**Kick-off: arc-welding robot for cell builders**

Builders of welding cells want a floor-standing, six-axis welding robot with a hollow wrist, to fit into cells for frames and long weldments. We plan 400 a year.

**Work**
- Reach 2,012 mm from the base axis to the wrist centre.
- Payload 6 kg including the torch, with its centre up to 150 mm ahead of the tool flange and 100 mm beside its axis.
- Speeds of at least 140°/s on the three main axes, 270°/s in forearm roll, 300°/s in wrist bend and 450°/s at the flange.
- Travel of at least ±150° at the base, ±170° in forearm roll, ±90° in wrist bend and ±190° at the flange.
- Repeatability ±0.1 mm, in two-shift duty.
- The robot carries its 6 kg wire feed unit and a 15 kg spool (up to 300 mm diameter, 103 wide, 50.5 bore, driving hole at 44.5 radius). The wire is live and must stay insulated from the arm.
- The 16 mm torch cable runs inside the forearm and wrist.

**Fitting in**
- The foot stands on 500 mm square pedestals: four M16 on a 335 mm square centred on the base axis, and two 12 mm dowels at (130, 170) and (-130, -170). On the base, only cable connections may overhang, at the rear.
- Torches need a 62 h6 spigot, eight M4 on 56 mm and a 4 mm pin on that circle.
- The wrist end is at most 230 mm wide, to enter frames.
- Mass is at most 360 kg with feed unit, full spool and torch.
- Motors run on three-phase 220 V from a separate cabinet.
- Live parts are IP54 and the wrist IP67, among spatter and grinding dust.
- Any motor can be changed without taking the arm apart.

We have machining, sheet-metal, welding and paint shops, and suppliers for castings, forgings, mouldings, gears, drives and cables.

# The design

**Holding weight at two metres**

The reach fixes the skeleton. I put the shoulder axis J2 160 mm ahead of the base axis J1, make the lower arm 790 long, and set the forearm line 200 above the elbow axis J3 with 1,043 to the wrist centre. Stretched out, that is 160 + 790 + √(200² + 1,043²) = 2,012 mm.

J2 has the hardest job. With budget masses and the arm level, it holds (48 kg × 0.37 m + 52 × 0.85 + 16 × 1.5 + 4 × 1.9 + 6 × 2.1) × 9.81 = 1,040 N m. The 52 kg are the elbow with its drives, feed unit, plates and cables. A 3 kW motor of 11.5 N m through a 111:1 cycloidal reducer gives 11.5 × 111 × 0.82 = 1,047 N m rated, and 2,690 at the peak. That just covers it, and it decides two other questions.

The first is the spool. On the elbow it would sit close to the feeder, with a short wire path. But 16 kg at 0.85 m adds 133 N m, which J2 doesn't have. So the spool rides on the turret, and only the feed unit goes up behind the elbow. A loose conduit joins them.

The second is material. Base, turret and lower arm are ductile iron, for stiffness. From the elbow forward the castings are aluminium A356. An iron elbow would weigh roughly 20 kg more and cost J2 another 167 N m.

J1 gets the same motor and reducer. It holds no weight, so its torque goes into acceleration. J3 holds (16 × 0.7 + 4 × 1.1 + 6 × 1.3 + 38 × 0.08) × 9.81 = 260 N m. A 1.5 kW motor through 105:1 gives 4.8 × 105 × 0.8 = 403 N m, and 1,020 at the peak. All three reducers contain their own main bearings, so each joint is a pilot and a ring of screws.

The lower arm stands on one side only. A forked arm would need a second bearing at each end and would shut in the elbow. The arm is a hollow casting with 9 mm walls, open in a window over each hub for the harness. At the lower window, where the outer wall is missing, the section modulus is about 170 cm³, so J2's peak gives 2,690 N m / 170 cm³ = 16 MPa in bending, where ductile iron yields above 200. Bending strength isn't the issue. Twist past the windows, as J1 accelerates, is still to be worked out in stress, and I leave its deflection to a test.

**A hole through the wrist**

The torch cable needs a clear way along J4, between the fork's beams and out through J6. J4 therefore turns on a hollow 50:1 strain-wave reducer, with its 400 W motor beside the barrel and a 2:1 belt. A guard tube that turns with the forearm, 50 mm inside, keeps the cable and four motor leads off the fast input shaft.

The bend motor and the flange motor are 60 mm square. In the 128 mm wrist head, only 41 mm lie between the 46 mm hollow tube and the side, so neither fits there. Outside the fork's beams, two motors of 104 mm would bring the width to about 370. I lay both crosswise in the arch of the fork and run a belt down each beam. The fork is then 202 mm over its covers.

For J5 the belt drives an 80:1 strain-wave reducer on the bend axis: 0.64 × 80 × 0.68 = 35 N m from the motor, where the reducer is rated for 34, and 74 at the peak. The worst load is 6 kg at 0.27 m plus the head, about 18 N m. J4 sees a few N m more, from the fork's arch, and has 89.

J6 could have a geared motor in the arch, but 24 N m on a 19.1 mm pulley radius is 1,250 N of belt pull, and all the play behind the gearhead would reach the torch. I put the large ratio last. The belt, a mitre pair and a 28:58 spur pair carry motor torque only, 0.64 / 0.0191 = 34 N of belt pull, and a flat hollow 30:1 reducer sits directly behind the flange. It divides the gears' play to 0.9 minutes of arc. J6 has 24 N m against 6 from a payload 100 mm off its axis. Shims of 0.1 to 0.5 mm set the mitres.

**Cables past a turning base**

The foot must stay on the pedestal, so the cables get a ring channel round the J1 reducer's seat, inside a 380 mm drum. They lie in rolling loops: the lower run is gripped in the base, the upper in the turret's floor, and the bend rolls by half of J1's turn. The channel is 130 high, so the 15 mm power harness bends at 57 mm radius, 3.8 times its diameter. That is tight for a jacketed cable, so the harnesses are loose cores in a braid. The 14 mm welding cable is jacketed and bends at 4.1 times its diameter: it must be a type rated for that, or become two thinner ones, and its life there is to be tested.

From the turret, a 32 mm sleeve passes through the lower arm to the elbow. Its loop over the elbow hub is 378 long; I estimate that J3 needs 362, still to be tested. The welding cable is clamped outside the arm. The spool, its hub, the wire inlet and the conduit are plastic, which keeps the live wire off the robot.

**Sand, sheet and bar**

At 400 a year the large bodies are sand castings. They carry draft, 3 mm of stock on machined faces, and cores for the cable ways. At J1 to J3 and at the fork's root, the dowel's free half sits in a radial slot, so the pilot alone centres and the dowel only clocks. Lids, brackets and motor plates are laser-cut. Shafts, pulleys and the tool flange are turned; the two spur gears are 42CrMo4 with hobbed, induction-hardened teeth. Reducers, motors, bearings, belts, seals, mitre gears, connectors, feed unit and torch are bought.

Twelve M12 screws hold each main carrier by friction: (9 × 70 + 3 × 50) mm × 38 kN × 0.15 = 4,450 N m against 2,690. J3 has six M10 at 42 mm radius. At the 27 kN of class 8.8 they hold 1,020 N m, exactly the peak, so that joint has class 12.9 screws. So has the tool flange: at the 2.3 kN of class 8.8, its seven M3 at 26 mm radius hold 63 N m against a peak of 72.

**Putting it together, and reaching the motors**

The turret is built as a unit, with both reducers and motors, then screwed to the base from below on an open stand. The lower arm follows, then the elbow with its J3 and J4 drives. Extension and fork are joined on a bench and screwed to J4 through the fork's root. The wrist goes between the beams before its reducer and trunnion close the axis. Wrist motors, belts, covers, feeder, spool and torch come last.

The J1 motor stands under the J2 housing. Its input gear is short, and the motor is turned by 63° so that a straight driver reaches its four screws; it is then turned, and comes out upward after a few short moves. The J2 and J3 motors pull out sideways. The other three sit on slotted plates behind covers.

**Against the brief**

- Reach: met, 2,012 mm.
- Payload: met in torque on J1 and J3 to J6; the tilting loads on the reducers' bearings are to be confirmed with their suppliers. J2 has under 1% in hand at full stretch, on budget masses, so it is to be tested, as is two-shift heating. If the weighed parts are heavier, it needs a stronger motor and reducer.
- Speeds: 160, 160, 169, 301, 338 and 535°/s. J1 and J2 need 2,960 of 3,000 rpm, J5 4,510 and J6, when J5 turns too, 5,600 of 6,000: met. J1 and J2 then run above their rated 2,500 rpm, so at full stretch J2 can do it only in short moves. The J3 and J4 motors must be confirmed for 2,960 and 5,020 rpm.
- Travel: met, with ±165° at the base, ±190° in roll, -105° to +110° in bend and ±210° at the flange.
- Repeatability: to be tested, new and after two-shift wear.
- Wrist end: met, 202 mm.
- Mass: met by the budget, 322 kg; to be weighed.
- Pedestal and torch faces: met. The foot is 420 × 385 and only the connector box overhangs. It has four 18 mm holes on 335 and both dowel holes; the flange has the 62 h6 spigot, with eight M4 and the pin on 56.
- Spool, feed unit and inner torch cable: met. The guard's 310 mm mouth passes a 300 mm spool.
- Supply: met, 220 V three-phase.
- IP54 and IP67: missed at the spool, where the live wire lies open at the guard's mouth and window. The guard needs a sealed lid and a closed way for the wire, not yet in the model. The rest is to be tested, with spatter and dust. The welding terminal is bought to IP54, with its coupler on. The cable ways and the J4 bore are open and drain.
- Insulation: met from the spool to the feed unit. Inside the feed unit's steel case and at the torch's flange it is the suppliers' and to be tested. A bare tongue on the base would miss IP54, and a forgotten boot on the site's lug would leave welding voltage within reach. So the welding terminal is a 13 mm pin in a 35 mm shroud, and the site's lead ends in an insulated coupler with a recessed contact, which comes with the robot. The coupler is 44 mm thick and needs 22 mm round the pin's axis; the nearest fitting, the drain union, leaves 28.
- Motor change: met by the layout, with the arm propped, since each brake leaves with its motor. For J4's, the torch cable must be unplugged too, as it passes through the cover. To be tried on the first robot.

Some weak spots stay open. The wrist motors lose about 50 W into a closed fork, whose temperature must be worked out. The torch cable takes the twist of J4 and J6 together, up to 400°, so it is a wearing part, and its life must be tested. J4 to J6 have no hard stops; they need them, or monitored limits, as an overrun could tear the cables. The J2 buffers take a slow overrun, not full speed, and a full-speed overrun on J1 bends a stop pin that must then be renewed. J2 can't stay like that, as an arm that breaks through could strike someone. This need is missed: before release, its buffers and the stops they meet must be made to catch it at 160°/s with full load. Stretched out, the budget masses have 48 × 0.37² + 52 × 0.85² + 16 × 1.5² + 4 × 1.9² + 6 × 2.1² = 121 kg m², which is 470 J at that speed, before the rotor and the arm's weight add theirs. Over the whole 12 mm of a buffer that would be 39 kN. A longer stroke, the strength of the arm's block and the turret's stops, and the travel that J2 loses are still to be worked out. J3's stops need more stroke too: 23 kg m² at 169°/s is 100 J before the rotor adds its share, and over their 3 mm of polyurethane that alone puts 33 kN on an M12 screw. The model doesn't have these changes yet.

design.py (build123d, millimetres) builds the pieces and their assembly, and ends with product, the parts list, where each made piece names the folder of its shop programs. Its other words: bodies: what moves as one, the first standing still; joins: how the copies of a body hold; joints: a tree, each at 0 in the pose drawn; couples: gears, screws, belts and cables; springs: their two ends; cables: drawn only; order: each copy with the way it comes from, and how far; show: about six seconds of the product at work; stands: false if it is held, hung or bolted down; mounted: what a wall, door or bench holds; yearly: how many are made in a year; spec: the ratings, loads, sizes and flows of such a product; drives: what moves each axis; tools: tool points with their payload. Part 1 of 5:

FILE: design.py
"""Six-axis hollow-wrist welding robot: 2012 reach, 6 kg payload, with spool, wire feeder and torch."""
import math
from collections import defaultdict, namedtuple
from functools import cache
from itertools import accumulate

from build123d import *


# ---------------------------------------------------------------- axes
# Every link is drawn with X forward, Y to the motor side and Z up.
SHOULDER_X, SHOULDER_Z = 160, 505  # J2 from J1 and from the floor
ARM_LENGTH = 790  # J2 to J3
ELBOW_RISE = 200  # J3 to the J4 line
FOREARM_LENGTH = 1043  # along the J4 line to the wrist centre
WRIST_LENGTH = 100  # wrist centre to the flange
POSE = {"J1": 0, "J2": -13, "J3": -4, "J4": -12, "J5": 71, "J6": 0}
RANGE = {"J1": (-165, 165), "J2": (-100, 155), "J3": (-150, 80), "J4": (-190, 190), "J5": (-105, 110), "J6": (-210, 210)}

BASE = Rot(0, 0, 180)
TURRET = BASE * Rot(0, 0, POSE["J1"])
ARM = TURRET * Pos(SHOULDER_X, 0, SHOULDER_Z) * Rot(0, POSE["J2"], 0)
ELBOW = ARM * Pos(0, 0, ARM_LENGTH) * Rot(0, POSE["J3"], 0)
FOREARM = ELBOW * Pos(0, 0, ELBOW_RISE) * Rot(POSE["J4"], 0, 0)
WRIST = FOREARM * Pos(FOREARM_LENGTH, 0, 0) * Rot(0, POSE["J5"], 0)
FLANGE = WRIST * Rot(POSE["J6"], 0, 0)

# ---------------------------------------------------------------- standards and modelling helpers
PITCH = {3: 0.5, 4: 0.7, 5: 0.8, 6: 1.0, 8: 1.25, 10: 1.5, 12: 1.75}  # ISO coarse threads
CLEAR = {3: 3.4, 4: 4.5, 5: 5.5, 6: 6.6, 8: 9, 10: 11, 12: 13.5}  # ISO 273 medium
HEAD = {3: 5.5, 4: 7, 5: 8.5, 6: 10, 8: 13, 10: 16, 12: 18}  # ISO 4762
KEY = {3: 2.5, 4: 3, 5: 4, 6: 5, 8: 6, 10: 8, 12: 10}
DOWEL = {3: 10, 4: 12, 6: 16, 8: 20, 10: 24}  # ISO 2338: the length that goes with each diameter
DRAFT = 1.5
STOCK = 3  # on cast faces that are machined
PLAY, TIGHT = 0.04, 0.01  # off a spigot's diameter, and off a ball bearing's seat (N7)
WIDE = 0.04  # on a seat over 100, too large for the boring head: milled to G7, not H7
GASKET, SQUEEZED = 1, 0.85  # a flat gasket as cut and as fitted
ORIGIN = [(0, 0)]

# What is machined. Each feature lies on a plane that looks out of the metal, at a list of places.
Land = namedtuple("Land", "name plane at size over corner", defaults=(8, 25))  # a milled flat
Seat = namedtuple("Seat", "name plane at d depth over lead inner", defaults=(0, 0, 0))  # a bore, spot face or ring; a negative lead chamfers the spigot inside it
Back = namedtuple("Back", "name plane at d over bore lead", defaults=(0,))  # a face cut from behind, through a bore, with that bore's lead-in
Bore = namedtuple("Bore", "name plane at d depth")  # a roughed hole that is finished with the boring head
Drill = namedtuple("Drill", "name plane at d depth reamed", defaults=(False,))
Tap = namedtuple("Tap", "name plane at d depth through", defaults=(False,))
Slot = namedtuple("Slot", "name plane at d depth travel turn lead")  # a close fit across, drawn out at that angle to the plane's x


def facing(way, level, u=0, v=0):
    """The plane that looks along "+X" ... "-Z" at that level, with its origin at (u, v) on the other two axes."""
    sign = 1 if way[0] == "+" else -1
    return Plane(*{"X": ((level, u, v), (0, 1, 0), (sign, 0, 0)), "Y": ((u, level, v), (1, 0, 0), (0, sign, 0)), "Z": ((u, v, level), (1, 0, 0), (0, 0, sign))}[way[1]])


def places(plane, points, lift=0):
    """Points on a plane, counted along the piece's own axes whichever way the plane looks."""
    hand = 1 if sum(plane.y_dir) > 0 else -1
    return [plane.location * Location((u, hand * v, lift)) for u, v in points]


def polar(r, angle, x=0, y=0):
    return x + r * math.cos(math.radians(angle)), y + r * math.sin(math.radians(angle))


def ring(d, count, start=0):
    return [polar(d / 2, start + k * 360 / count) for k in range(count)]


def grid(w, h, x=0, y=0):
    return [(x + i * w / 2, y + j * h / 2) for i, j in ((1, 1), (-1, 1), (-1, -1), (1, -1))]


def shifted(corners, x, y):
    return [(c[0] + x, c[1] + y, *c[2:]) for c in corners]


def mirrored(points):
    return [(p[0], -p[1], *p[2:]) for p in points]


def oblong(x0, x1, y0, y1, radius=0):
    return [(x0, y0, radius), (x1, y0, radius), (x1, y1, radius), (x0, y1, radius)]


def centred(w, h, radius=0):
    return oblong(-w / 2, w / 2, -h / 2, h / 2, radius)


def quartered(corners):
    """Those corners, repeated at each quarter turn."""
    return [(*polar(math.hypot(x, y), math.degrees(math.atan2(y, x)) + turn), r) for turn in (0, 90, 180, 270) for x, y, r in corners]


def anticlockwise(corners):
    corners = [(*c, 0)[:3] for c in corners]
    return corners if sum(a[0] * b[1] - a[1] * b[0] for a, b in zip(corners, [*corners[1:], corners[0]])) > 0 else corners[::-1]


def neighbours(corners):
    """For each corner: where it is, its radius, and the ways back and on."""
    for before, (x, y, radius), after in zip([corners[-1], *corners], corners, [*corners[1:], corners[0]]):
        here = Vector(x, y)
        yield here, radius, (Vector(*before[:2]) - here).normalized(), (Vector(*after[:2]) - here).normalized()


def outline(corners):
    """A face through corners (x, y) or (x, y, radius)."""
    edges, spots = [], []
    for here, radius, back, on in neighbours(anticlockwise(corners)):
        half = math.radians(back.get_angle(on)) / 2
        leg, bulge = radius / math.tan(half), radius / math.sin(half) - radius
        spots.append((here + back * leg, here + (back + on).normalized() * bulge, here + on * leg) if radius else (here,))
    for spot, following in zip(spots, [*spots[1:], spots[0]]):
        if len(spot) == 3:
            edges.append(Edge.make_three_point_arc(*spot))
        if (spot[-1] - following[0]).length > 1e-5:
            edges.append(Edge.make_line(spot[-1], following[0]))
    return Face(Wire(edges))


def inset(corners, by):
    """The same outline, that much further in."""
    moved = []
    for here, radius, back, on in neighbours(anticlockwise(corners)):
        convex = 1 if on.cross(back).Z > 0 else -1
        there = here + (back + on).normalized() * (convex * by / math.sin(math.radians(back.get_angle(on)) / 2))
        moved.append((there.X, there.Y, max(radius - convex * by, 2) if radius else 0))
    return moved


def nearest(corners, by, points):
    """Places near those points on a line that runs that far inside an outline."""
    line = outline(inset(corners, by)).outer_wire()
    return [(round(p.X, 1), round(p.Y, 1)) for p in (line.distance_to_with_closest_points(Vertex(*point, 0))[1] for point in points)]


def disc(d, x=0, y=0):
    return Face(Wire.make_circle(d / 2, Plane((x, y, 0))))


def slot(d, travel, x=0, y=0):
    """A screw's hole, drawn out along x by that travel."""
    return outline(shifted(centred(d + travel, d, d / 2 - 0.1), x, y)) if travel else disc(d, x, y)


def spun(profile, plane=Plane.XY):
    """A profile of (radius, height) or (radius, height, corner radius), revolved about the plane's z."""
    return Solid.revolve(Plane.XZ * outline(profile), 360, Axis.Z).moved(plane.location)


def rod(d, z0, z1, plane=Plane.XY, x=0, y=0):
    return Solid.make_cylinder(d / 2, z1 - z0, Plane((x, y, z0))).moved(plane.location)


def block(x0, x1, y0, y1, z0, z1):
    return Solid.make_box(x1 - x0, y1 - y0, z1 - z0, Plane((x0, y0, z0)))


def prism(shape, z0, z1, draft=0, edge=0, plane=Plane.XY):
    """An outline drawn from z0 to z1, narrowing by draft, with its far edge rounded."""
    face, way = outline(shape) if isinstance(shape, list) else shape, Vector(0, 0, abs(z1 - z0))
    solid = Solid.extrude_taper(face, way, draft) if draft else Solid.extrude(face, way)
    if edge:
        solid = solid.fillet(edge, solid.faces().sort_by(Axis.Z)[-1].edges())
    return (solid if z1 > z0 else solid.mirror(Plane.XY)).moved(plane.location * Location((0, 0, z0)))


def across(shape, y0, y1, draft=0, edge=0):
    """A side view (x, z) drawn from y0 to y1."""
    return prism(shape, -y0, -y1, draft, edge, Plane.XZ)


def along(shape, x0, x1, draft=0, edge=0):
    """An end view (y, z) drawn from x0 to x1."""
    return prism(shape, x0, x1, draft, edge, Plane.YZ)


def drafted_ends(x0, x1, half):
    """A slab across x whose faces fall away from the parting at y = 0."""
    fall = 0.02 * half
    return prism([(x0 + fall, half), (x0, 0), (x0 + fall, -half), (x1 - fall, -half), (x1, 0), (x1 - fall, half)], -800, 800)


def crowned(corners, steps, plane=Plane.XY, smooth=False):
    """A loft through one outline at steps of (height, inset)."""
    if smooth:
        run = accumulate((math.dist(a, b) for a, b in zip(steps, steps[1:])), initial=0)
        steps = [row[1:] for row in blend([(s, *step) for s, step in zip(run, steps)], 10)]
    return Solid.make_loft([outline(inset(corners, by)).outer_wire().moved(plane.location * Location((0, 0, z))) for z, by in steps], not smooth)


def blend(rows, count):
    """Rows at even steps of their first column, on curves through the given rows that never overshoot them."""
    steps = [b[0] - a[0] for a, b in zip(rows, rows[1:])]
    rates = [[(v - u) / h for u, v in zip(a, b)] for a, b, h in zip(rows, rows[1:], steps)]
    slopes = [rates[0], *([2 * p * q / (p + q) if p * q > 0 else 0 for p, q in zip(a, b)] for a, b in zip(rates, rates[1:])), rates[-1]]
    for i in range(count):
        s = rows[0][0] + i * sum(steps) / (count - 1)
        k = min(sum(row[0] <= s for row in rows) - 1, len(steps) - 1)
        t, h = (s - rows[k][0]) / steps[k], steps[k]
        yield [(1 + 2 * t) * (1 - t) ** 2 * a + t * (1 - t) ** 2 * h * p + t * t * (3 - 2 * t) * b + t * t * (t - 1) * h * q for a, b, p, q in zip(rows[k], rows[k + 1], slopes[k], slopes[k + 1])]


def soften(radius, *points):
    """Fillets the edges of the part that is being built that pass by those points."""
    for near in points:
        fillet(edges().sort_by_distance(near)[0], radius)


def drilled_depth(tap):
    return tap.depth if tap.through else tap.depth + 3 * PITCH[tap.d]


def cutter(f):
    """The metal that a feature takes away at each of its places."""
    if isinstance(f, Land):
        return prism(centred(*f.size, f.corner), 0, f.over)
    if isinstance(f, Back):
        lead_in = [(0, -f.lead), (f.bore / 2, -f.lead), (f.bore / 2 + f.lead, 0)] if f.lead else [(0, 0)]
        return spun([*lead_in, (f.d / 2, 0), (f.d / 2, f.over), (0, f.over)])
    if isinstance(f, Bore):
        return rod(f.d, -f.depth, 0)
    if isinstance(f, Slot):
        return (prism(slot(f.d, f.travel), 0, -f.depth) + prism(slot(f.d + 2 * f.lead, f.travel), 0, -f.lead, 45)).rotate(Axis.Z, f.turn)
    if isinstance(f, Seat):
        r, inner, lead = f.d / 2, f.inner / 2, abs(f.lead)
        outside = [(r, -f.depth), (r, -lead), (r + lead, 0), (r + lead, f.over)] if f.lead > 0 else [(r, -f.depth), (r, f.over)]
        inside = [(inner - lead, f.over), (inner - lead, 0), (inner, -lead), (inner, -f.depth)] if f.lead < 0 else [(inner, f.over), (inner, -f.depth)]
        return spun(list(dict.fromkeys(outside + inside)))
    r = f.d / 2 - (PITCH[f.d] / 2 if isinstance(f, Tap) and not f.through else 0)
    deep = drilled_depth(f) if isinstance(f, Tap) else f.depth
    thread = [(r, -f.depth), (f.d / 2, -f.depth)] if r < f.d / 2 else []
    return spun([(0, -deep - r * math.tan(math.radians(20))), (r, -deep), *thread, (f.d / 2, 0), (0, 0)])


def machine(features):
    """Cuts the features from the part that is being built."""
    for f in features:
        add([cutter(f).moved(at) for at in places(f.plane, f.at)], mode=Mode.SUBTRACT)


def dowel_hole(plane, at, d):
    """For half of a dowel."""
    return Drill("dowel hole", plane, at, d, DOWEL[d] / 2 + 0.5, True)


def dowel_slot(plane, at, d, turn=0):
    """For the free half of a dowel beside a pilot. The slot points at the joint's axis, so the dowel only clocks and the pilot alone centres"""
    return Slot("dowel slot", plane, at, d + PLAY, DOWEL[d] / 2 + 0.5, 2, turn, 0.5)


def zero_notch(way, rim, u, v):
    """One of two in facing rims: a 6 mm key that drops into both sets the joint's zero."""
    return Land("zero notch", facing(way, rim, u, v).offset(-4), ORIGIN, (18, 6), 8, 2)


def threads(features, fine=None):
    return [{"male": False, "d": f.d, "pitch": fine or PITCH[f.d], "from": list(a.position), "to": list(b.position)}
            for f in features if isinstance(f, Tap) for a, b in zip(places(f.plane, f.at), places(f.plane, f.at, -f.depth))]


# ---------------------------------------------------------------- bought drives
# Cycloidal reducers, from the carrier's face toward the motor.
Cycloid = namedtuple("Cycloid", "carrier case flange bolts bolt bolt_length nose under over length motor taps tap dowel_at dowel cord ratio")
MAIN_REDUCER = Cycloid(182, 204, 244, ring(226, 12, 15), 12, 45, 10, 30, 55, 80, 104, [polar(r, a + b) for a in (0, 120, 240) for r, b in ((70, -16), (70, 0), (70, 16), (50, 0))], 12, [(-70, 0)], 10, 3, 111)
J3_REDUCER = Cycloid(118, 136, 159, ring(148, 16, 11.25), 6, 30, 8, 22, 39, 64, 89, [polar(42, a + b) for a in (0, 180) for b in (-35, 0, 35)], 10, [(0, 42)], 8, 2.5, 105)
INPUT_BORE, CARRIER_RING = 40, 50
# Servo motors, from the flange's face toward the encoder; the sockets look along x, but the wrist motors' along z. Flanges are the standard 130 and 60 ones; the short keyed shafts are made to order.
Servo = namedtuple("Servo", "frame plate spigot pilot circle screw shaft nose stack brake cap")
MAIN_MOTOR = Servo(130, 13, 110, 6, 145, 8, 22, 35, 112, 38, 22)
J3_MOTOR = MAIN_MOTOR._replace(stack=98)
J4_MOTOR = Servo(60, 6, 50, 3, 70, 4, 12, 20, 84, 30, 18)
WRIST_MOTOR = J4_MOTOR._replace(stack=56)
SOCKET, SOCKET_DEPTH, PLUG_D = 12, 6, 15  # keyed M12 x 1 sockets on the 60 frames, and their plugs
KEY_SIZE, KEY_LENGTH, KEY_TOP = 4, 12, 7.5  # DIN 6885 on the 12 shafts


def reducer_seat(unit, way, face, u, v, over):
    """What a housing needs for a cycloidal reducer whose carrier's face lies at that level."""
    plane = facing(way, face + unit.over, u, v)
    return [Seat("reducer flange seat", plane, ORIGIN, unit.flange + 3, 0, over, 0, unit.case - 12), Seat("reducer bore", plane, ORIGIN, unit.case + WIDE, unit.length - unit.over + 1, 0, 1, unit.case - 31),
            Tap("reducer screws", plane, unit.bolts, unit.bolt, unit.bolt_length - unit.over + unit.under + 3)]


def reducer_core(unit, plane, start, end):
    """The cored steps under that seat, along the plane's z from the carrier's face."""
    flange, case, motor = unit.flange / 2 - 1.5, unit.case / 2 - STOCK, MAIN_MOTOR.spigot / 2 - STOCK
    return spun([(0, start), (flange, start), (flange, unit.over - STOCK, 3), (case, unit.over - STOCK), (case, unit.length + 2, 2), (motor, unit.length + 2), (motor, end), (0, end)], plane)


def motor_holes(motor):
    return ring(motor.circle, 4, 45)


def race(unit):
    """A main bearing's bore, outside radius and width."""
    return unit.carrier / 2 - 7, unit.carrier / 2 + 3, unit.under - unit.nose - 5


def make_reducer_case(unit):
    bore, seat, width = race(unit)
    r, flange, groove = unit.case / 2 - PLAY / 2, unit.flange / 2, unit.over + 10
    with BuildPart() as case:
        add(spun([(seat, unit.nose), (r, unit.nose), (r, unit.under), (flange, unit.under), (flange, unit.over), (r, unit.over), (r, unit.length - 1), (r - 1, unit.length),
                  (seat, unit.length), (seat, unit.length - width), (bore + 1, unit.length - width), (bore + 1, unit.under), (seat, unit.under)]))
        add(spun(oblong(unit.case / 2 - 0.8 * unit.cord, r + 1, groove - 0.7 * unit.cord, groove + 0.7 * unit.cord)), mode=Mode.SUBTRACT)
        machine([Drill("case screws", facing("+Z", unit.over), unit.bolts, CLEAR[unit.bolt], unit.over - unit.under)])
    return case.part


def carrier_holes(unit):
    return [Tap("carrier screws", facing("-Z", 0), unit.taps, unit.tap, 2 * unit.tap), dowel_hole(facing("-Z", 0), unit.dowel_at, unit.dowel)]


def make_reducer_carrier(unit):
    r, journal, hole = unit.carrier / 2 - PLAY / 2, race(unit)[0] - 0.05, INPUT_BORE / 2
    with BuildPart() as carrier:
        add(spun([(hole, 0), (r - 1, 0), (r, 1), (r, unit.nose - 1), (journal, unit.nose - 1), (journal, unit.length), (hole, unit.length)]))
        add(spun(oblong(CARRIER_RING / 2 - 0.5, CARRIER_RING / 2 + 3.6, -1, 2.4)), mode=Mode.SUBTRACT)
        machine(carrier_holes(unit))
    return carrier.part


def make_main_bearing(unit):
    bore, seat, width = race(unit)
    return make_tube(2 * bore, 2 * seat, width)


def make_reducer_seal(unit):
    bore, seat, _ = race(unit)
    return make_lip_seal(2 * bore - 0.6, 2 * seat + 0.4, 4.5)


def shaft_key(motor, z0, z1, play=0):
    return block(0, motor.shaft / 2 + 2.5 + 5 * play, -3 - play, 3 + play, z0, z1)  # DIN 6885, 6 x 6


def pulley_key(start):
    return along(oblong(-KEY_SIZE / 2 + 0.01, KEY_SIZE / 2 - 0.01, start, start + KEY_LENGTH, KEY_SIZE / 2 - 0.1), KEY_TOP - KEY_SIZE, KEY_TOP)


SHAFT_TAP = [Tap("gear screw", facing("-Z", -MAIN_MOTOR.nose), ORIGIN, 6, 16)]
INPUT_TIP, INPUT_LAND = -60, -51  # short, for reducers with their spur stage on the motor's side: the J1 motor lifts out under the J2 barrel with its gear on


def make_input_gear():
    top, floor, hub = -MAIN_MOTOR.pilot - 2, -MAIN_MOTOR.nose, INPUT_BORE / 2 - 1
    with BuildPart() as gear:
        add(spun([(3.3, INPUT_LAND), (5.5, INPUT_LAND), (5.5, INPUT_TIP), (11, INPUT_TIP), (11, floor - 10), (hub, floor - 5), (hub, top), (MAIN_MOTOR.shaft / 2, top), (MAIN_MOTOR.shaft / 2, floor), (3.3, floor)]))
        add(shaft_key(MAIN_MOTOR, floor, top, 0.02), mode=Mode.SUBTRACT)
    return gear.part


def fluted(motor):
    """A motor's section: a square with its corners cleared for the screws."""
    half, notch = motor.frame / 2, motor.circle / 2 / math.sqrt(2) - HEAD[motor.screw] / 2 - 1.5
    return quartered([(half, notch - 0.04 * motor.frame, 2), (notch, notch, 0.04 * motor.frame), (notch - 0.04 * motor.frame, half, 2)])


J4_POWER_SOCKET = facing("+X", J4_MOTOR.frame / 2 + 1.5, 0, J4_MOTOR.stack - 11)
J4_ENCODER_SOCKET = facing("+X", J4_MOTOR.frame / 2 + 1.5, 0, J4_MOTOR.stack + J4_MOTOR.brake + 9)
WRIST_SOCKETS = [facing("+Z", WRIST_MOTOR.stack + WRIST_MOTOR.brake + WRIST_MOTOR.cap + 2, x) for x in (-11, 11)]  # power with brake, and encoder


def sink_sockets(sockets):
    """Adds sockets to the part that is being built."""
    for plane in sockets:
        add(rod(PLUG_D + 1, -SOCKET_DEPTH - 2, 0, plane))
        add(rod(SOCKET, -SOCKET_DEPTH - 0.5, 0, plane), mode=Mode.SUBTRACT)


def make_stator(motor, *sockets):
    with BuildPart() as stator:
        extrude(outline(fluted(motor)), motor.stack)
        add(prism(centred(motor.frame, motor.frame, 0.1 * motor.frame), 0, motor.plate))
        add(rod(motor.spigot - PLAY, -motor.pilot, 0))
        machine([Drill("screws", facing("+Z", motor.plate), motor_holes(motor), CLEAR[motor.screw], motor.plate)])
        if motor.frame > 100:
            add(spun(oblong(motor.spigot / 2 - 1.6, motor.spigot / 2 + 1, -4.4, -1.6)), mode=Mode.SUBTRACT)
            add(rod(0.2 * motor.frame, motor.frame / 2 - 2, motor.frame / 2 + 24, facing("+X", 0, 0, motor.stack - 18)))  # power socket and plug
        sink_sockets(sockets)
        add([rod(motor.shaft + 0.1, -motor.pilot, motor.stack), rod(0.55 * motor.frame, 2 * motor.plate, motor.stack)], mode=Mode.SUBTRACT)
    return stator.part


def make_rotor(motor):
    r, core, end = motor.shaft / 2 - 0.01, 0.275 * motor.frame - 0.5, motor.stack + motor.brake
    with BuildPart() as rotor:
        add(spun([(0, -motor.nose), (r - 0.5, -motor.nose), (r, 0.5 - motor.nose), (r, 2 * motor.plate + 1), (core, 2 * motor.plate + 1), (core, motor.stack - 1),
                  (r, motor.stack - 1), (r, end - 1), (4, end - 1), (4, end + 8), (0, end + 8)]))
        if motor.frame > 100:
            add(shaft_key(motor, 2 - motor.nose, -motor.pilot - 3))
            machine(SHAFT_TAP)
        else:
            add(pulley_key(0.5 - motor.nose))
    return rotor.part


def make_brake(motor):
    with BuildPart() as brake:
        add(prism(inset(fluted(motor), 0.6), motor.stack, motor.stack + 2))
        add(prism(fluted(motor), motor.stack + 2, motor.stack + motor.brake))
        add(rod(motor.shaft + 0.1, motor.stack, motor.stack + motor.brake), mode=Mode.SUBTRACT)
    return brake.part


def make_encoder(motor, *sockets):
    z, r = motor.stack + motor.brake, motor.frame / 2
    with BuildPart() as encoder:
        add(spun([(4.5, z), (0.84 * r, z), (0.84 * r, z + 0.35 * motor.cap, 1.5), (0.7 * r, z + 0.35 * motor.cap), (0.68 * r, z + motor.cap, 2), (0, z + motor.cap), (0, z + 9), (4.5, z + 9)]))
        if motor.frame > 100:
            add(rod(0.6 * motor.cap, 0.6 * r, r + 1.5, facing("+X", 0, 0, z + 0.55 * motor.cap)))  # encoder socket and plug
        sink_sockets(sockets)
    return encoder.part


PLUG_BEND, PLUG_ARM, PLUG_LENGTH = 17, 26, 36


def make_motor_plug():
    """Angled, with its lead along x."""
    with BuildPart() as plug:
        add(spun([(0, -SOCKET_DEPTH), (SOCKET / 2, -SOCKET_DEPTH), (SOCKET / 2, 0), (PLUG_D / 2, 0), (PLUG_D / 2, 9), (7, 9), (7, PLUG_BEND + 7, 3), (0, PLUG_BEND + 7)]))
        add(rod(11, 0, PLUG_ARM, facing("+X", 0, 0, PLUG_BEND)))
    return plug.part


def make_lead_plug():
    with BuildPart() as plug:
        add(spun([(0, -SOCKET_DEPTH), (SOCKET / 2, -SOCKET_DEPTH), (SOCKET / 2, 0), (PLUG_D / 2, 0), (PLUG_D / 2, 9), (7, 9), (7, 26), (4.5, PLUG_LENGTH), (0, PLUG_LENGTH)]))
    return plug.part


# J4: hollow strain-wave reducer, forward from its flange's seat. It is greased for life between two lip seals and its output bearing's own.
J4_RATIO, J4_PILOT, J4_FLANGE, J4_GRIP, J4_OUTPUT, J4_FACE, J4_HUB, J4_BORE = 50, 110, 132, 16, 96, 28, -36, 57
J4_REAR_SEAL, J4_INNER_SEAL, J4_REAR, J4_INNER = (85, 100, 6), (62, 70, 5), -32, 13  # and where their closed sides lie
J4_CASE_SCREWS, J4_SHAFT_SCREWS = ring(122, 12, 15), ring(78, 6)
J4_OUTPUT_SCREWS, J4_DOWEL = ring(78, 8, 90)[1:], ring(78, 8, 90)[:1]
J4_OUTPUT_HOLES = [Tap("extension screws", facing("+Z", J4_FACE), J4_OUTPUT_SCREWS, 6, 11), dowel_hole(facing("+Z", J4_FACE), J4_DOWEL, 6)]
J4_HUB_TAPS = [Tap("input shaft screws", facing("-Z", J4_HUB), J4_SHAFT_SCREWS, 4, 10)]


def make_j4_circular_spline():
    r, seat, step = J4_PILOT / 2 - PLAY / 2, J4_REAR_SEAL[1] / 2, J4_REAR + J4_REAR_SEAL[2]
    with BuildPart() as spline:
        add(spun([(seat, J4_REAR), (r - 1, J4_REAR), (r - 1, -22), (r, -21), (r, 0), (J4_FLANGE / 2, 0), (J4_FLANGE / 2, 6), (46, 6), (46, step), (seat, step)]))
        machine([Drill("screws", facing("+Z", 6), J4_CASE_SCREWS, CLEAR[5], 6)])
    return spline.part


def make_j4_output_bearing():
    with BuildPart() as bearing:
        add(spun(oblong(J4_OUTPUT / 2 + 0.03, J4_FLANGE / 2, 6, J4_GRIP)))
        machine([Drill("screws", facing("+Z", J4_GRIP), J4_CASE_SCREWS, CLEAR[5], J4_GRIP)])
    return bearing.part


def make_j4_flexspline():
    r, seat, bore = J4_OUTPUT / 2 - PLAY / 2, J4_INNER_SEAL[1] / 2, J4_BORE / 2 + 2  # a mandrel passes this bore and backs the input shaft while its bearing is pressed on
    with BuildPart() as cup:
        add(spun([(44.6, -20), (45.8, -20), (45.8, 6.1), (r, 6.1), (r, J4_FACE - 0.5), (r - 0.5, J4_FACE), (bore, J4_FACE), (bore, J4_INNER + 2), (seat - 2, J4_INNER + 2), (seat - 2, J4_INNER), (seat, J4_INNER), (seat, 5), (44.6, 5)]))
        machine(J4_OUTPUT_HOLES)
    return cup.part


def make_j4_wave_generator():
    hub, nose = J4_REAR_SEAL[0] / 2, J4_INNER_SEAL[0] / 2
    with BuildPart() as generator:
        add(spun([(31, J4_HUB), (hub, J4_HUB), (hub, -18), (44.55, -18), (44.55, -6), (nose, -6), (nose, J4_INNER + 1), (J4_BORE / 2, J4_INNER + 1), (J4_BORE / 2, J4_HUB + 4), (31, J4_HUB + 4)]))
        machine(J4_HUB_TAPS)
    return generator.part


# J5: size 20 strain-wave reducer, outward from its flange's seat. The output screws pass the bottom of its cup, well inside the mesh, before the wave generator and its cover go in.
J5_RATIO, J5_MESH, J5_PILOT, J5_FLANGE, J5_OUTPUT, J5_SPIGOT = 80, 51, 68, 84, 58, 16
J5_FACE, J5_BOSS, J5_RACE, J5_TEETH, J5_RING, J5_GRIP = -22, -15, -8, -2, 5, 7  # the output's face, under its screws' heads, where bearing and teeth begin, the flange's top and the cover's
J5_CASE_SCREWS, J5_OUTPUT_SCREWS, J5_DOWEL = ring(76, 8, 33), ring(27, 8, 180)[1:], ring(27, 8, 180)[:1]  # the belt passes between the case screws' heads


def make_j5_circular_spline():
    bore, pilot = J5_MESH / 2, (J5_PILOT - PLAY) / 2
    with BuildPart() as spline:
        add(spun([(bore, J5_TEETH), (pilot, J5_TEETH), (pilot, 0), (J5_FLANGE / 2, 0), (J5_FLANGE / 2, J5_RING), (bore, J5_RING)]))
        machine([Drill("screws", facing("+Z", J5_RING), J5_CASE_SCREWS, CLEAR[3], J5_RING)])
    return spline.part


def make_j5_output_bearing():
    return make_tube(J5_OUTPUT + 0.06, J5_PILOT - PLAY, J5_TEETH - J5_RACE)


def make_j5_flexspline():
    """The cup, inside the output sleeve on which bearing and seal run."""
    r, spigot, cup, rim = (J5_OUTPUT - PLAY) / 2, (J5_SPIGOT - PLAY) / 2, J5_MESH / 2 - 0.05, J5_RING - 0.4
    with BuildPart() as output:
        add(spun([(0, J5_FACE - 5), (spigot - 0.5, J5_FACE - 5), (spigot, J5_FACE - 4.5), (spigot, J5_FACE), (r - 1, J5_FACE), (r, J5_FACE + 1), (r, J5_TEETH - 0.4), (cup + 0.8, J5_TEETH - 0.4), (cup + 0.8, J5_BOSS - 0.6),
                  (cup, J5_BOSS - 0.6), (cup, rim), (cup - 0.55, rim), (cup - 0.55, J5_BOSS), (4.03, J5_BOSS), (4.03, J5_FACE), (0, J5_FACE)]))
        machine([Drill("screws", facing("+Z", J5_BOSS), J5_OUTPUT_SCREWS, CLEAR[5], J5_BOSS - J5_FACE), Drill("dowel", facing("+Z", J5_BOSS), J5_DOWEL, 4, J5_BOSS - J5_FACE)])
    return output.part


def make_j5_wave_generator():
    r, cam, end = WRIST_MOTOR.shaft / 2 - 0.01, J5_MESH / 2 - 0.65, WRIST_MOTOR.nose + 0.5
    with BuildPart() as generator:
        add(spun([(0, J5_FACE + 0.1), (3.6, J5_FACE + 0.1), (4, J5_FACE + 0.5), (4, J5_TEETH), (cam, J5_TEETH), (cam, J5_RING - 0.1), (8, J5_RING - 0.1), (8, J5_GRIP + 0.5), (r, J5_GRIP + 0.5), (r, end - 0.5), (r - 0.5, end), (0, end)]))
        add(pulley_key(end - 0.5 - KEY_LENGTH))
    return generator.part


def make_j5_input_cover():
    with BuildPart() as cover:
        add(spun(oblong(8.03, J5_FLANGE / 2, J5_RING, J5_GRIP)))
        machine([Drill("screws", facing("+Z", J5_GRIP), J5_CASE_SCREWS, CLEAR[3], J5_GRIP - J5_RING)])
    return cover.part


# J6: flat hollow strain-wave reducer, along z as far from the wrist centre as it is fitted. A tube on its output lines the bore and carries the wave generator, which goes in with its ring gear already on.
J6_RATIO, J6_FLANGE, J6_PILOT, J6_OUTPUT, J6_RECESS, J6_HUB, J6_TUBE, TORCH_BORE = 30, 108, 90, 74, 60, 50, 46, 44
J6_REAR, J6_INPUT, J6_SHOULDER, J6_BACK, J6_SEAT, J6_FACE, J6_FRONT = 47, 56, 62, 66, 75, 84, 88
J6_CASE_SCREWS, J6_OUTPUT_SCREWS, J6_DOWEL = ring(100, 8, 22.5), ring(52, 8, 270)[1:], ring(52, 8, 270)[:1]
J6_OUTPUT_HOLES = [Tap("flange screws", facing("+Z", J6_FACE), J6_OUTPUT_SCREWS, 3, 6.5), dowel_hole(facing("+Z", J6_FACE), J6_DOWEL, 3)]


def make_j6_circular_spline():
    with BuildPart() as spline:
        add(spun(oblong(42, J6_FLANGE / 2, J6_BACK, J6_SEAT)))
        machine([Drill("screws", facing("+Z", J6_SEAT), J6_CASE_SCREWS, CLEAR[3], J6_SEAT - J6_BACK)])
    return spline.part


def make_j6_output_bearing():
    return make_tube(J6_OUTPUT + 0.06, J6_PILOT - PLAY, J6_FRONT - J6_SEAT)


def make_j6_flexspline():
    bore, tube, r = TORCH_BORE / 2, J6_TUBE / 2, J6_OUTPUT / 2
    with BuildPart() as cup:
        add(spun([(bore, J6_REAR, 0.45), (tube, J6_REAR, 0.45), (tube, J6_SEAT - 1), (40.6, J6_SEAT - 1), (40.6, J6_BACK + 0.5), (41.8, J6_BACK + 0.5), (41.8, J6_SEAT - 0.1), (r, J6_SEAT - 0.1), (r, J6_FRONT),
                  (J6_RECESS / 2, J6_FRONT), (J6_RECESS / 2, J6_FACE), (bore, J6_FACE)]))
        machine(J6_OUTPUT_HOLES)
    return cup.part


def make_j6_wave_generator():
    bore, hub = J6_TUBE / 2 + 0.05, J6_HUB / 2
    with BuildPart() as generator:
        add(spun([(bore, J6_INPUT), (hub - 0.3, J6_INPUT), (hub, J6_INPUT + 0.3), (hub, J6_SHOULDER), (hub + 2, J6_SHOULDER), (hub + 2, J6_BACK + 1), (40.55, J6_BACK + 1), (40.55, J6_SEAT - 1.5), (bore, J6_SEAT - 1.5)]))
    return generator.part


# ---------------------------------------------------------------- standard parts
def make_tube(bore, outside, width):
    with BuildPart() as tube:
        revolve(Plane.XZ * outline(oblong(bore / 2, outside / 2, 0, width)), Axis.Z)
    return tube.part


def make_inner_ring(bore, outside, width):
    return make_tube(bore, bore + 0.32 * (outside - bore), width)


def make_outer_ring(bore, outside, width):
    r, lip = bore / 2 + 0.16 * (outside - bore) + 0.03, outside / 2 - 0.16 * (outside - bore)
    with BuildPart() as outer:
        revolve(Plane.XZ * outline([(r, 0.3), (lip, 0.3), (lip, 0), (outside / 2, 0), (outside / 2, width), (lip, width), (lip, width - 0.3), (r, width - 0.3)]), Axis.Z)
    return outer.part


def ball_row(bore, outside, width, play=0):
    """The balls, as a band on the inner ring that runs in the outer ring's groove."""
    pitch, ball = (bore + outside) / 4, (outside - bore) / 4 + 2 * play
    return spun(oblong(bore / 2 + 0.5, pitch + ball / 2, (width - ball) / 2, (width + ball) / 2))


def make_floating_inner_ring(*size):
    with BuildPart() as inner:
        add([make_inner_ring(*size), ball_row(*size)])
    return inner.part


def make_floating_outer_ring(*size):
    with BuildPart() as outer:
        add(make_outer_ring(*size))
        add(ball_row(*size, 0.03), mode=Mode.SUBTRACT)
    return outer.part


def make_lip_seal(bore, outside, width):
    with BuildPart() as seal:
        revolve(Plane.XZ * outline([(bore / 2, 0), (outside / 2, 0), (outside / 2, width), (outside / 2 - 1.5, width), (outside / 2 - 1.5, 1.5), (bore / 2 + 2, 1.5), (bore / 2 + 1.5, width), (bore / 2, width - 1)]), Axis.Z)
    return seal.part


def make_shaft_seal(shaft, seat, width):
    """Its lip is drawn into the shaft, and its rim into the seat."""
    return make_lip_seal(shaft - 0.6, seat + 0.2, width)


def make_sealing_cap(seat, width):
    """Closed at z = 0; its rubber rim is drawn into the seat."""
    r = seat / 2 + 0.1
    with BuildPart() as sealing_cap:
        add(spun([(0, 0), (r, 0), (r, width), (r - 1.5, width), (r - 1.5, 1.5), (0, 1.5)]))
    return sealing_cap.part


def make_o_ring(bore, cord):
    with BuildPart() as o_ring:
        Torus((bore + cord) / 2, cord / 2)
    return o_ring.part


def make_pin(d, length):
    with BuildPart() as pin:
        add(spun([(0, 0), (0.4 * d, 0), (d / 2, 0.1 * d), (d / 2, length - 0.1 * d), (0.4 * d, length), (0, length)]))
    return pin.part


def hexagon(flats):
    return ring(flats / math.cos(math.radians(30)), 6)


def make_screw(d, length):
    tip = min(0.12 * d, 0.6)
    with BuildPart() as screw:
        add(spun([(0, -length), (d / 2 - tip, -length), (d / 2, tip - length), (d / 2, 0), (HEAD[d] / 2, 0), (HEAD[d] / 2, 0.9 * d), (HEAD[d] / 2 - 0.09 * d, d), (0, d)]))
        add(prism(hexagon(KEY[d]), 0.45 * d, d), mode=Mode.SUBTRACT)
    return screw.part


def make_button_screw(d, length):
    with BuildPart() as screw:
        add(spun([(0, -length), (0.39 * d, -length), (d / 2, 0.12 * d - length), (d / 2, 0), (0.95 * d, 0), (0.95 * d, 0.08 * d), (0.86 * d, 0.22 * d), (0.39 * d, 0.55 * d), (0, 0.55 * d)]))
        add(prism(hexagon(0.625 * d), 0.22 * d, d), mode=Mode.SUBTRACT)
    return screw.part


def make_shaft_key():
    with BuildPart() as key:
        add(pulley_key(0))
    return key.part


def make_set_screw(d, length):
    with BuildPart() as screw:
        add(spun([(0, -length), (0.38 * d, -length), (d / 2, 0.12 * d - length), (d / 2, 0), (0, 0)]))
        add(prism(hexagon(d / 2), -0.39 * length, 0), mode=Mode.SUBTRACT)
    return screw.part


def make_grommet(bore, hole, wall, lip=2):
    with BuildPart() as grommet:
        add(spun([(bore / 2, -wall - 2), (hole / 2 + lip, -wall - 2), (hole / 2 + lip, -wall), (hole / 2, -wall), (hole / 2, 0), (hole / 2 + 4, 0), (hole / 2 + 3, 3, 1.5), (bore / 2, 3)]))
    return grommet.part


WRIST_POWER_D, WRIST_SIGNAL_D = 6, 5
LEAD_SLOT, LEAD_SLOT_R = (38, PLUG_D + 1), 7  # the wrist leads' straight plugs pass it before the split seal goes in
WRIST_LEADS = [(WRIST_POWER_D, 13.5), (WRIST_SIGNAL_D, 4.5), (WRIST_POWER_D, -4.5), (WRIST_SIGNAL_D, -13.5)]  # J5's two and J6's two: diameter, and place along the slot


def make_lead_seal():
    with BuildPart() as seal:
        extrude(sheet(inset(centred(*LEAD_SLOT, LEAD_SLOT_R), -0.7), *((d, [(u, 0)]) for d, u in WRIST_LEADS)), 12)
    return seal.part


Post = namedtuple("Post", "d flats length stud tapped")  # a hexagon spacer, with a stud at one end and a thread in the other


def post_threads(post):
    return thread(post.d, PITCH[post.d], 0, -post.stud) + thread(post.d, PITCH[post.d], post.length, post.length - post.tapped, False)


def make_post(post):
    with BuildPart() as spacer:
        extrude(outline(hexagon(post.flats)), post.length)
        add(rod(post.d, -post.stud, 0))
        add(rod(post.d, post.length - post.tapped, post.length), mode=Mode.SUBTRACT)
    return spacer.part


def saddle_holes(d):
    return [(-d / 2 - 13, 0), (d / 2 + 13, 0)]


def make_saddle(d):
    """A two-lug cable saddle, DIN 1593, 2 thick and 18 wide."""
    r = d / 2
    with BuildPart() as saddle:
        add(across([(-r - 20, 0), (-r, 0, 3), (-r, d, r - 0.1), (r, d, r - 0.1), (r, 0, 3), (r + 20, 0), (r + 20, 2), (r + 2, 2, 1), (r + 2, d + 2, r + 1.9), (-r - 2, d + 2, r + 1.9), (-r - 2, 2, 1), (-r - 20, 2)], -9, 9))
        machine([Drill("screws", facing("+Z", 2), saddle_holes(d), CLEAR[6], 2)])
    return saddle.part


BUFFER_D, BUFFER_H, BUFFER_STUD = 25, 12, 10


def make_buffer():
    with BuildPart() as buffer:
        add(spun([(0, -BUFFER_STUD), (4, -BUFFER_STUD), (4, 0), (BUFFER_D / 2, 0), (BUFFER_D / 2, BUFFER_H, 2), (0, BUFFER_H)]))
    return buffer.part


STOP_BUSH, STOP_SLEEVE = (12.5, 20, 20), (20, 26, 19.5)  # bore, outside, length


# ---------------------------------------------------------------- base
FOOT = oblong(-227, 192.5, -192.5, 192.5, 12)
FOOT_TOP, DRUM_R, DRUM_TOP, CHANNEL_R, PEDESTAL_R = 22, 190, 152, 171, 120
BOX_REAR, BOX_HALF, BOX_BOTTOM, BOX_TOP, BOX_WALL = -312, 161, 8, 145, 14
BOX = [(-120, -113), (-194, -113, 20), (-222, -BOX_HALF, 10), (BOX_REAR - STOCK, -BOX_HALF), (BOX_REAR - STOCK, BOX_HALF), (-222, BOX_HALF, 10), (-194, 113, 20), (-120, 113)]
J1_FACE, J1_LAND = 122, 92  # the carrier's face, and under its screws' heads
ANCHORS, DOWELS, DRAINS, EARTH = grid(335, 335), [(130, 170), (-130, -170)], ring(296, 4, 45), [(-207, -173)]
PANEL_Z = (BOX_BOTTOM + BOX_TOP) / 2
PANEL_SCREWS = [(y, z) for y in (-152, -50, 20, 152) for z in (-61.5, 61.5)] + [(-152, 0), (152, 0)]
DUST_SEAL, DUST_GROOVE = (352, 364, 6), 2
ZERO_PIN = [(-242, 0)]  # a pin through both lugs sets J1's zero
# J1's stop: 1.7 degrees past each end of the range a dog on the turret meets the buffer on this pin. At full speed (650 J, with the rotor) the pin bends 28 degrees in its pocket, at 32 kN, and is renewed
STOP_PIN_AT, STOP_PIN_D, STOP_PIN_FOOT, STOP_PIN_TOP, STOP_POCKET_FLOOR = (-209, 0), 22, 70, 160, 112
STOP_POCKET, PIN_BUFFER = shifted(centred(36, 64, 10), *STOP_PIN_AT), (STOP_PIN_D - 0.4, 32, 14)
CLAMP_D, CLAMP_LENGTH = 40, 18  # split rubber inserts grip both ends of the J1 loops
BULKHEAD_REAR, BULKHEAD_TOP, BULKHEAD_HOLES = -208, 84, [(66, 54), (-66, 54)]  # a wall across the box's neck holds the fixed ends, and props the stop pin's post
RIM_CAST, TAPE_T = DRUM_TOP + STOCK + 1, 0.5
SOLE_RELIEF, DRAIN_Z = (90, 4), 74  # the reliefs let the drains run out; the J1 reducer's outlet is piped to the panel at that height
BASE_CUTS = [
    Land("sole", facing("-Z", 0), [(-17, 0)], (540, 470), 5),
    *(Land("sole relief", facing("-Z", SOLE_RELIEF[1]), ORIGIN, size, SOLE_RELIEF[1] + STOCK + 1) for size in ((560, SOLE_RELIEF[0]), (SOLE_RELIEF[0], 490))),
    Seat("carrier screw land", facing("-Z", J1_LAND), ORIGIN, 162, 0, 5, 0, 78),
    Drill("carrier screws", facing("-Z", J1_LAND), MAIN_REDUCER.taps, CLEAR[12], J1_FACE - J1_LAND + 11),
    Drill("anchor holes", facing("-Z", 0), ANCHORS, 18, FOOT_TOP + 1),
    Drill("dowel holes", facing("-Z", 0), DOWELS, 12, FOOT_TOP + 2, True),  # 12 H7
    Seat("rim", facing("+Z", DRUM_TOP), ORIGIN, 2 * DRUM_R + 2, 0, RIM_CAST - DRUM_TOP + 1, 0, 2 * CHANNEL_R - 8),
    Seat("seal groove", facing("+Z", DRUM_TOP), ORIGIN, DUST_SEAL[1] - 0.4, DUST_GROOVE, 0, 0, DUST_SEAL[0] - 3),
    Seat("pedestal", facing("+Z", J1_FACE + 7), ORIGIN, 2 * PEDESTAL_R + 4, 0, 5, 0, MAIN_REDUCER.carrier - 12),
    Seat("carrier seat", facing("+Z", J1_FACE + 7), ORIGIN, MAIN_REDUCER.carrier + WIDE, 7, 0, 1),
    Tap("grease drain", facing("+Z", J1_FACE), ORIGIN, 8, J1_FACE - J1_LAND + STOCK, True),
    dowel_slot(facing("+Z", J1_FACE), MAIN_REDUCER.dowel_at, MAIN_REDUCER.dowel),
    Drill("zero pin hole", facing("+Z", DRUM_TOP - 1), ZERO_PIN, 6, 8, True),
    Seat("stop pin seat, roughed", facing("+Z", STOP_POCKET_FLOOR), [STOP_PIN_AT], STOP_PIN_D - 0.5, STOP_POCKET_FLOOR - STOP_PIN_FOOT),
    Bore("stop pin seat", facing("+Z", STOP_POCKET_FLOOR), [STOP_PIN_AT], STOP_PIN_D, STOP_POCKET_FLOOR - STOP_PIN_FOOT),
    Land("panel face", facing("-X", BOX_REAR, 0, PANEL_Z), ORIGIN, (450, 260)),
    Tap("panel screws", facing("-X", BOX_REAR, 0, PANEL_Z), PANEL_SCREWS, 5, 10),
]
BASE_DRAINS = [Drill("drains", facing("+Z", FOOT_TOP), DRAINS, 6.6, FOOT_TOP)]
BASE_EARTH = [Tap("earth screw", facing("+Z", FOOT_TOP + 4), EARTH, 6, 12)]
BASE_INSERTS = [Drill("insert holes", facing("-X", BULKHEAD_REAR), BULKHEAD_HOLES, CLAMP_D, CLAMP_LENGTH + 1)]


@cache
def base_outer():
    with BuildPart() as base:
        add(prism(FOOT, FOOT_TOP, -STOCK, DRAFT))
        add(spun([(0, FOOT_TOP), (DRUM_R + 2, FOOT_TOP), (DRUM_R, FOOT_TOP + 4, 6), (DRUM_R - 2.6, RIM_CAST), (0, RIM_CAST)]))
        neck = prism(BOX, FOOT_TOP, BOX_TOP, 1)
        add(neck.fillet(5, [e for e in neck.faces().sort_by(Axis.Z)[-1].edges() if abs(e.center().Y) > 1]))
        add(prism(BOX, FOOT_TOP, BOX_BOTTOM, 1))
        add(prism([(-220, -13.5), (-257, -16, 3), (-257, 16, 3), (-220, 13.5)], BOX_TOP - 1, DRUM_TOP - 1, 5))  # J1 zero mark
        add(prism(disc(28, *EARTH[0]), FOOT_TOP, FOOT_TOP + 4, 15))
        soften(5, (-178, 61, BOX_TOP))
        add(prism(STOP_POCKET, DRUM_TOP, STOP_POCKET_FLOOR, DRAFT), mode=Mode.SUBTRACT)
    return base.part

@cache
def base_rooms():
    """The cable channel with the connector box, and the hollow under the pedestal."""
    seat, top = MAIN_REDUCER.carrier / 2 - STOCK, J1_FACE + 7 + STOCK
    with BuildPart() as channel:
        add(spun([(PEDESTAL_R + 2, FOOT_TOP, 8), (CHANNEL_R, FOOT_TOP, 8), (CHANNEL_R, RIM_CAST), (CHANNEL_R - 2, DRUM_TOP + 35), (0, DRUM_TOP + 35), (0, J1_FACE + STOCK), (seat, J1_FACE + STOCK), (seat, top), (PEDESTAL_R, top, 3)]))
        half = BOX_HALF - BOX_WALL - 2
        add(prism([(-135, -96), (-202, -96, 30), (-231, -half, 6), (BOX_REAR - 45, -half), (BOX_REAR - 45, half), (-231, half, 6), (-202, 96, 30), (-135, 96)], FOOT_TOP, BOX_TOP - BOX_WALL, 1))
        add(rod(28, -PEDESTAL_R - 10, -PEDESTAL_R + 20, facing("+X", 0, 0, DRAIN_Z - 4)))  # the drain hose's way
        add([prism(inset(STOP_POCKET, -9), BOX_TOP, STOP_POCKET_FLOOR - 12, 1, 8), rod(2 * STOP_PIN_D, 0, STOP_POCKET_FLOOR, Plane.XY, *STOP_PIN_AT),
             block(BULKHEAD_REAR, BULKHEAD_REAR + CLAMP_LENGTH, -BOX_HALF, BOX_HALF, 0, BULKHEAD_TOP)], mode=Mode.SUBTRACT)
    under = spun([(0, -30), (165, -30), (170, FOOT_TOP - 16, 3), (PEDESTAL_R - 12, FOOT_TOP - 16, 8), (PEDESTAL_R - 14, J1_LAND - STOCK, 12), (0, J1_LAND - STOCK)])
    return channel.part, under


def cast(outer, rooms):
    """A casting as it leaves the sand."""
    with BuildPart() as casting:
        add(outer)
        for room in rooms:
            add(room, mode=Mode.SUBTRACT)
    return casting.part


def make_base():
    with BuildPart() as base:
        add(cast(base_outer(), base_rooms()))
        machine(BASE_CUTS + BASE_DRAINS + BASE_EARTH + BASE_INSERTS)
    return base.part


STOP_PIN_R = STOP_PIN_D / 2 + 0.02
STOP_PIN = [(0, STOP_PIN_FOOT), (STOP_PIN_R - 0.5, STOP_PIN_FOOT), (STOP_PIN_R, STOP_PIN_FOOT + 2), (STOP_PIN_R, STOP_PIN_TOP - 1), (STOP_PIN_R - 1, STOP_PIN_TOP), (0, STOP_PIN_TOP)]


def make_stop_pin():
    with BuildPart() as pin:
        revolve(Plane.XZ * outline(STOP_PIN), Axis.Z)
    return pin.part


def make_outer_slide_tape():
    """Lines the cable channel's outer wall, and leaves its mouth free."""
    r = CHANNEL_R - 0.05
    with BuildPart() as tape:
        revolve(Plane.XZ * outline(oblong(r - TAPE_T, r, FOOT_TOP + 10, DRUM_TOP - 1)), Axis.Z)
        add(block(-DRUM_R, 0, -98, 98, 0, BOX_TOP - BOX_WALL + 2), mode=Mode.SUBTRACT)
    return tape.part


def make_inner_slide_tape():
    """Round the pedestal, with a gap for the drain hose."""
    low, high = ((PEDESTAL_R + 2.05 - 2 * (z - FOOT_TOP) / (J1_FACE + 7 + STOCK - FOOT_TOP), z) for z in (FOOT_TOP + 10, J1_FACE + 4))
    with BuildPart() as tape:
        revolve(Plane.XZ * outline([low, *shifted([low, high], TAPE_T, 0), high]), Axis.Z)
        add(block(-DRUM_R, 0, -18, 18, 0, DRUM_TOP), mode=Mode.SUBTRACT)
    return tape.part


# Connector panel, seen from behind with its inner face at z = 0: x is to the far side, y is up.
PANEL, PANEL_T = centred(318, 135, 4), 4
PANEL_PLACE = Plane((BOX_REAR - SQUEEZED, 0, PANEL_Z), (0, -1, 0), (-1, 0, 0))
PANEL_HOLES = [(-y, z) for y, z in PANEL_SCREWS]
CONNECTORS, CONNECTOR_CUT, CONNECTOR_SCREWS = [(-122, 0), (-58, 0)], (35, 82), grid(32, 103)  # Han 16 B
WELD_TERMINAL, FEEDER_SOCKET, GAS_UNIONS = (72, -28), (122, 24), [(112, -28), (134, -28)]
PANEL_EARTH, DRAIN_UNION = (-90, 0), (92, 4)
BATTERY_AT, BATTERY_SCREWS = (5, -24), [(-27, 0), (27, 0)]
BOARD_AT, BOARD_SIZE, BOARD_HOLES, BOARD_LIFT, BOARD_PLUG_X = (30, 26), (92, 44), grid(84, 36), 8, 36
BOARD_POST = Post(3, 5, BOARD_LIFT, PANEL_T, 6)
PANEL_TAPS = [Tap("connector screws", facing("+Z", PANEL_T), [(x + u, y + v) for x, y in CONNECTORS for u, v in CONNECTOR_SCREWS], 4, PANEL_T, True),
              Tap("battery box screws", facing("+Z", PANEL_T), [(BATTERY_AT[0] + u, BATTERY_AT[1] + v) for u, v in BATTERY_SCREWS], 4, PANEL_T, True),
              Tap("board posts", facing("+Z", PANEL_T), [(BOARD_AT[0] + u, BOARD_AT[1] + v) for u, v in BOARD_HOLES], 3, PANEL_T, True), Tap("earth screw", facing("+Z", PANEL_T), [PANEL_EARTH], 4, PANEL_T, True)]


def sheet(corners, *windows):
    """A flat blank: its outline less windows, each an outline, (diameter, places) or (diameter, places, travel)."""
    holes = [w for window in windows for w in ([outline(window)] if isinstance(window, list) else [slot(window[0], sum(window[2:]), *at) for at in window[1]])]
    return Face((outline(corners) if isinstance(corners, list) else corners).outer_wire(), [h.outer_wire() for h in holes])


def panel_blank():
    return sheet(PANEL, (CLEAR[5], PANEL_HOLES), *(shifted(centred(*CONNECTOR_CUT, 2), *at) for at in CONNECTORS), (24.5, [WELD_TERMINAL, FEEDER_SOCKET]), (12.5, [*GAS_UNIONS, DRAIN_UNION]), shifted(centred(38, 32, 2), *BATTERY_AT))


def make_connector_panel():
    with BuildPart() as panel:
        extrude(panel_blank(), PANEL_T)
        machine(PANEL_TAPS)
    return panel.part


def panel_gasket_blank():
    return sheet(PANEL, centred(288, 110, 4), (CLEAR[5], PANEL_HOLES))


def make_panel_gasket():
    with BuildPart() as gasket:
        extrude(panel_gasket_blank(), GASKET)
    return gasket.part


def make_battery_board():
    with BuildPart() as board:
        extrude(sheet(centred(*BOARD_SIZE, 2), (3.2, BOARD_HOLES)), 1.6)
    return board.part


def make_connector():
    """A bulkhead housing with its insert and two latches."""
    with BuildPart() as connector:
        extrude(outline(centred(43, 113, 4)), 4)
        add(prism(centred(41, 92, 5), 4, 28))
        add(prism(centred(34, 80, 2), 0, -16))
        add(prism(centred(35, 84, 3), 18, 28), mode=Mode.SUBTRACT)
        for end in (1, -1):
            latch = [(end * 22, 12, 4), (end * 44, 12, 4), (end * 44, 44, 3), (end * 24, 44, 3), (end * 24, 37), (end * 35, 36, 3), (end * 35, 27, 3), (end * 22, 24, 4)]
            add([along(latch, 20, 23), along(latch, -23, -20), block(-22, 22, *sorted((end * 39, end * 43)), 38, 43)])
        machine([Drill("screws", facing("+Z", 4), CONNECTOR_SCREWS, CLEAR[4], 4)])
    return connector.part


def make_bulkhead(thread, flange, body, length, pin=0):
    """A round panel fitting: its thread passes the panel to a lock nut. A pin stands in a deep shroud, 8 short of its rim."""
    with BuildPart() as fitting:
        add(rod(thread, -16, 0))
        extrude(outline(hexagon(flange)), 5)
        add(rod(body, 5, length))
        add(rod(0.7 * body, 8 if pin else length - 8, length), mode=Mode.SUBTRACT)
        if pin:
            add(rod(pin, 7, length - 8))
    return fitting.part


def make_blanking_plug(thread, flats, height, length):
    with BuildPart() as plug:
        add(rod(thread, -length, 0))
        extrude(outline(hexagon(flats)), height)
    return plug.part


DRAIN_DROP, DRAIN_ARM = J1_LAND - STOCK - DRAIN_Z, 22


def make_drain_elbow():
    with BuildPart() as elbow:
        extrude(outline(hexagon(14)), 6)
        add([rod(8, -8, 0), rod(13, 6, DRAIN_DROP + 7), rod(12, 0, DRAIN_ARM, facing("-X", 0, 0, DRAIN_DROP))])
        add([rod(5, -8, DRAIN_DROP + 3), rod(5, 0, DRAIN_ARM, facing("-X", 0, 0, DRAIN_DROP))], mode=Mode.SUBTRACT)
    return elbow.part


def make_lock_nut(thread, flats):
    with BuildPart() as nut:
        extrude(sheet(hexagon(flats), (thread, ORIGIN)), 5)
    return nut.part


def make_battery_box():
    with BuildPart() as box:
        add(prism(centred(64, 42, 5), 0, 4))
        add(prism(centred(42, 36, 4), 4, 8, edge=2))
        add(prism(centred(37, 31, 2), 0, -58))
        machine([Drill("screws", facing("+Z", 4), BATTERY_SCREWS, CLEAR[4], 4)])
    return box.part


# ---------------------------------------------------------------- turret
TURRET_UNDER, RIM_R, TURRET_FLOOR, TURRET_TOP, TURRET_WALL = 155, 222, 184, 296, 12
# Rows: height, back, front, far side, near side, and the radii of the back corners and of the far front one.
BOWL = [(180, -191, 191, -191, 191, 188, 188), (235, -187, 195, -191, 191, 188, 160), (294, -165, 213, -189, 189, 186, 130), (366, -106, 248, -180, 174, 170, 108),
        (432, -34, 274, -172, 146, 146, 88), (500, 34, 288, -164, 112, 120, 66)]
DOME = [(187, 180), (186, 262, 120), (140, 340, 70), (0, 350)]  # over the J1 motor on the far side: radius, height
BARREL_R, BARREL_END, FLANK, J2_STOP_FACE = 131, -97, -94, -114
J2_FACE = -108  # the J2 carrier's face
J1_MOTOR_FACE, J2_MOTOR_FACE = J1_FACE + MAIN_REDUCER.motor, J2_FACE + MAIN_REDUCER.motor
SHOULDER = (SHOULDER_X, SHOULDER_Z)
NEAR_EDGE = [(305, 456), (265, 456, 12), (240, 416, 200), (118, 312, 180), (30, 299, 120), (-280, 299), (-280, 670), (305, 670)]
FAR_EDGE = [(60, 560), (-16, 420, 80), (-60, 299, 20), (-280, 299), (-280, 670), (60, 670)]
SIDE_FACE, SIDE_PLATE_T = -226, 3
SIDE_PLATE = [(-124, 190, 20), (135, 190, 26), (52, 294, 25), (-124, 294, 3)]
SIDE_SCREWS = nearest(SIDE_PLATE, 7, [(-118, 290), (-80, 190), (0, 190), (70, 190), (118, 210), (30, 294)])
WELD_EXIT, HARNESS_EXIT, HARNESS_Y, HARNESS_SLOPE = (-84, 262), (80, 251), -208, 38
SPARE_EXIT = (20, 264)
PAD_FACE, PAD_SCREWS = 205, grid(100, 68, -25, 242)
LID_SCREWS = [polar(RIM_R - 9, a) for a in (124, 152, 180, 208, 236)]
CABLE_HOLES = [polar(152, 170), polar(152, 190)]
POWER_D, MAIN_LEAD_D, SIGNAL_D = 15, 12, 10  # the arm's power harness, the J1 and J2 motors' own leads, the signal harness
POWER_AT, J2_LEAD_AT, J1_LEAD_AT, SIGNAL_AT = (-157, 33), (-141, 33), (-143, 18), (-157, 18)  # where each passes the floor
CONTROL_AT, WELD_AT, HOSES_AT = (-148, -17), (-148, -34), [(-140, -24), (-156, -24)]
J1_MOTOR_TURN = 63  # so that a straight driver passes the J2 barrel to all four screws
J1_GREASE, J2_FILL, J2_OUTLET, J2_FILL_FACE = [polar(80, J1_MOTOR_TURN + a) for a in (-13, 90)], (0, 92), (0, -80), 10
DOG_X, DOG_SIZE, DOG_SEAT, DOG_BOTTOM, DOG_GRIP = -STOP_PIN_AT[0], (26, 64), 165, BOX_TOP + 2, 7.5
DOG, DOG_SCREWS = shifted(centred(*DOG_SIZE, 5), DOG_X, 0), [(DOG_X, y) for y in (-16, 16)]
LIFTING_EYES, EYE_SEAT = [(-25, 190), (-10, -203)], 295  # for two M12 eyebolts, DIN 580, with a third sling to the elbow's pads
J2_STOPS = [polar(152, 90 - a, *SHOULDER) for a in (RANGE["J2"][1] + 17.5, RANGE["J2"][0] - 17.5)]
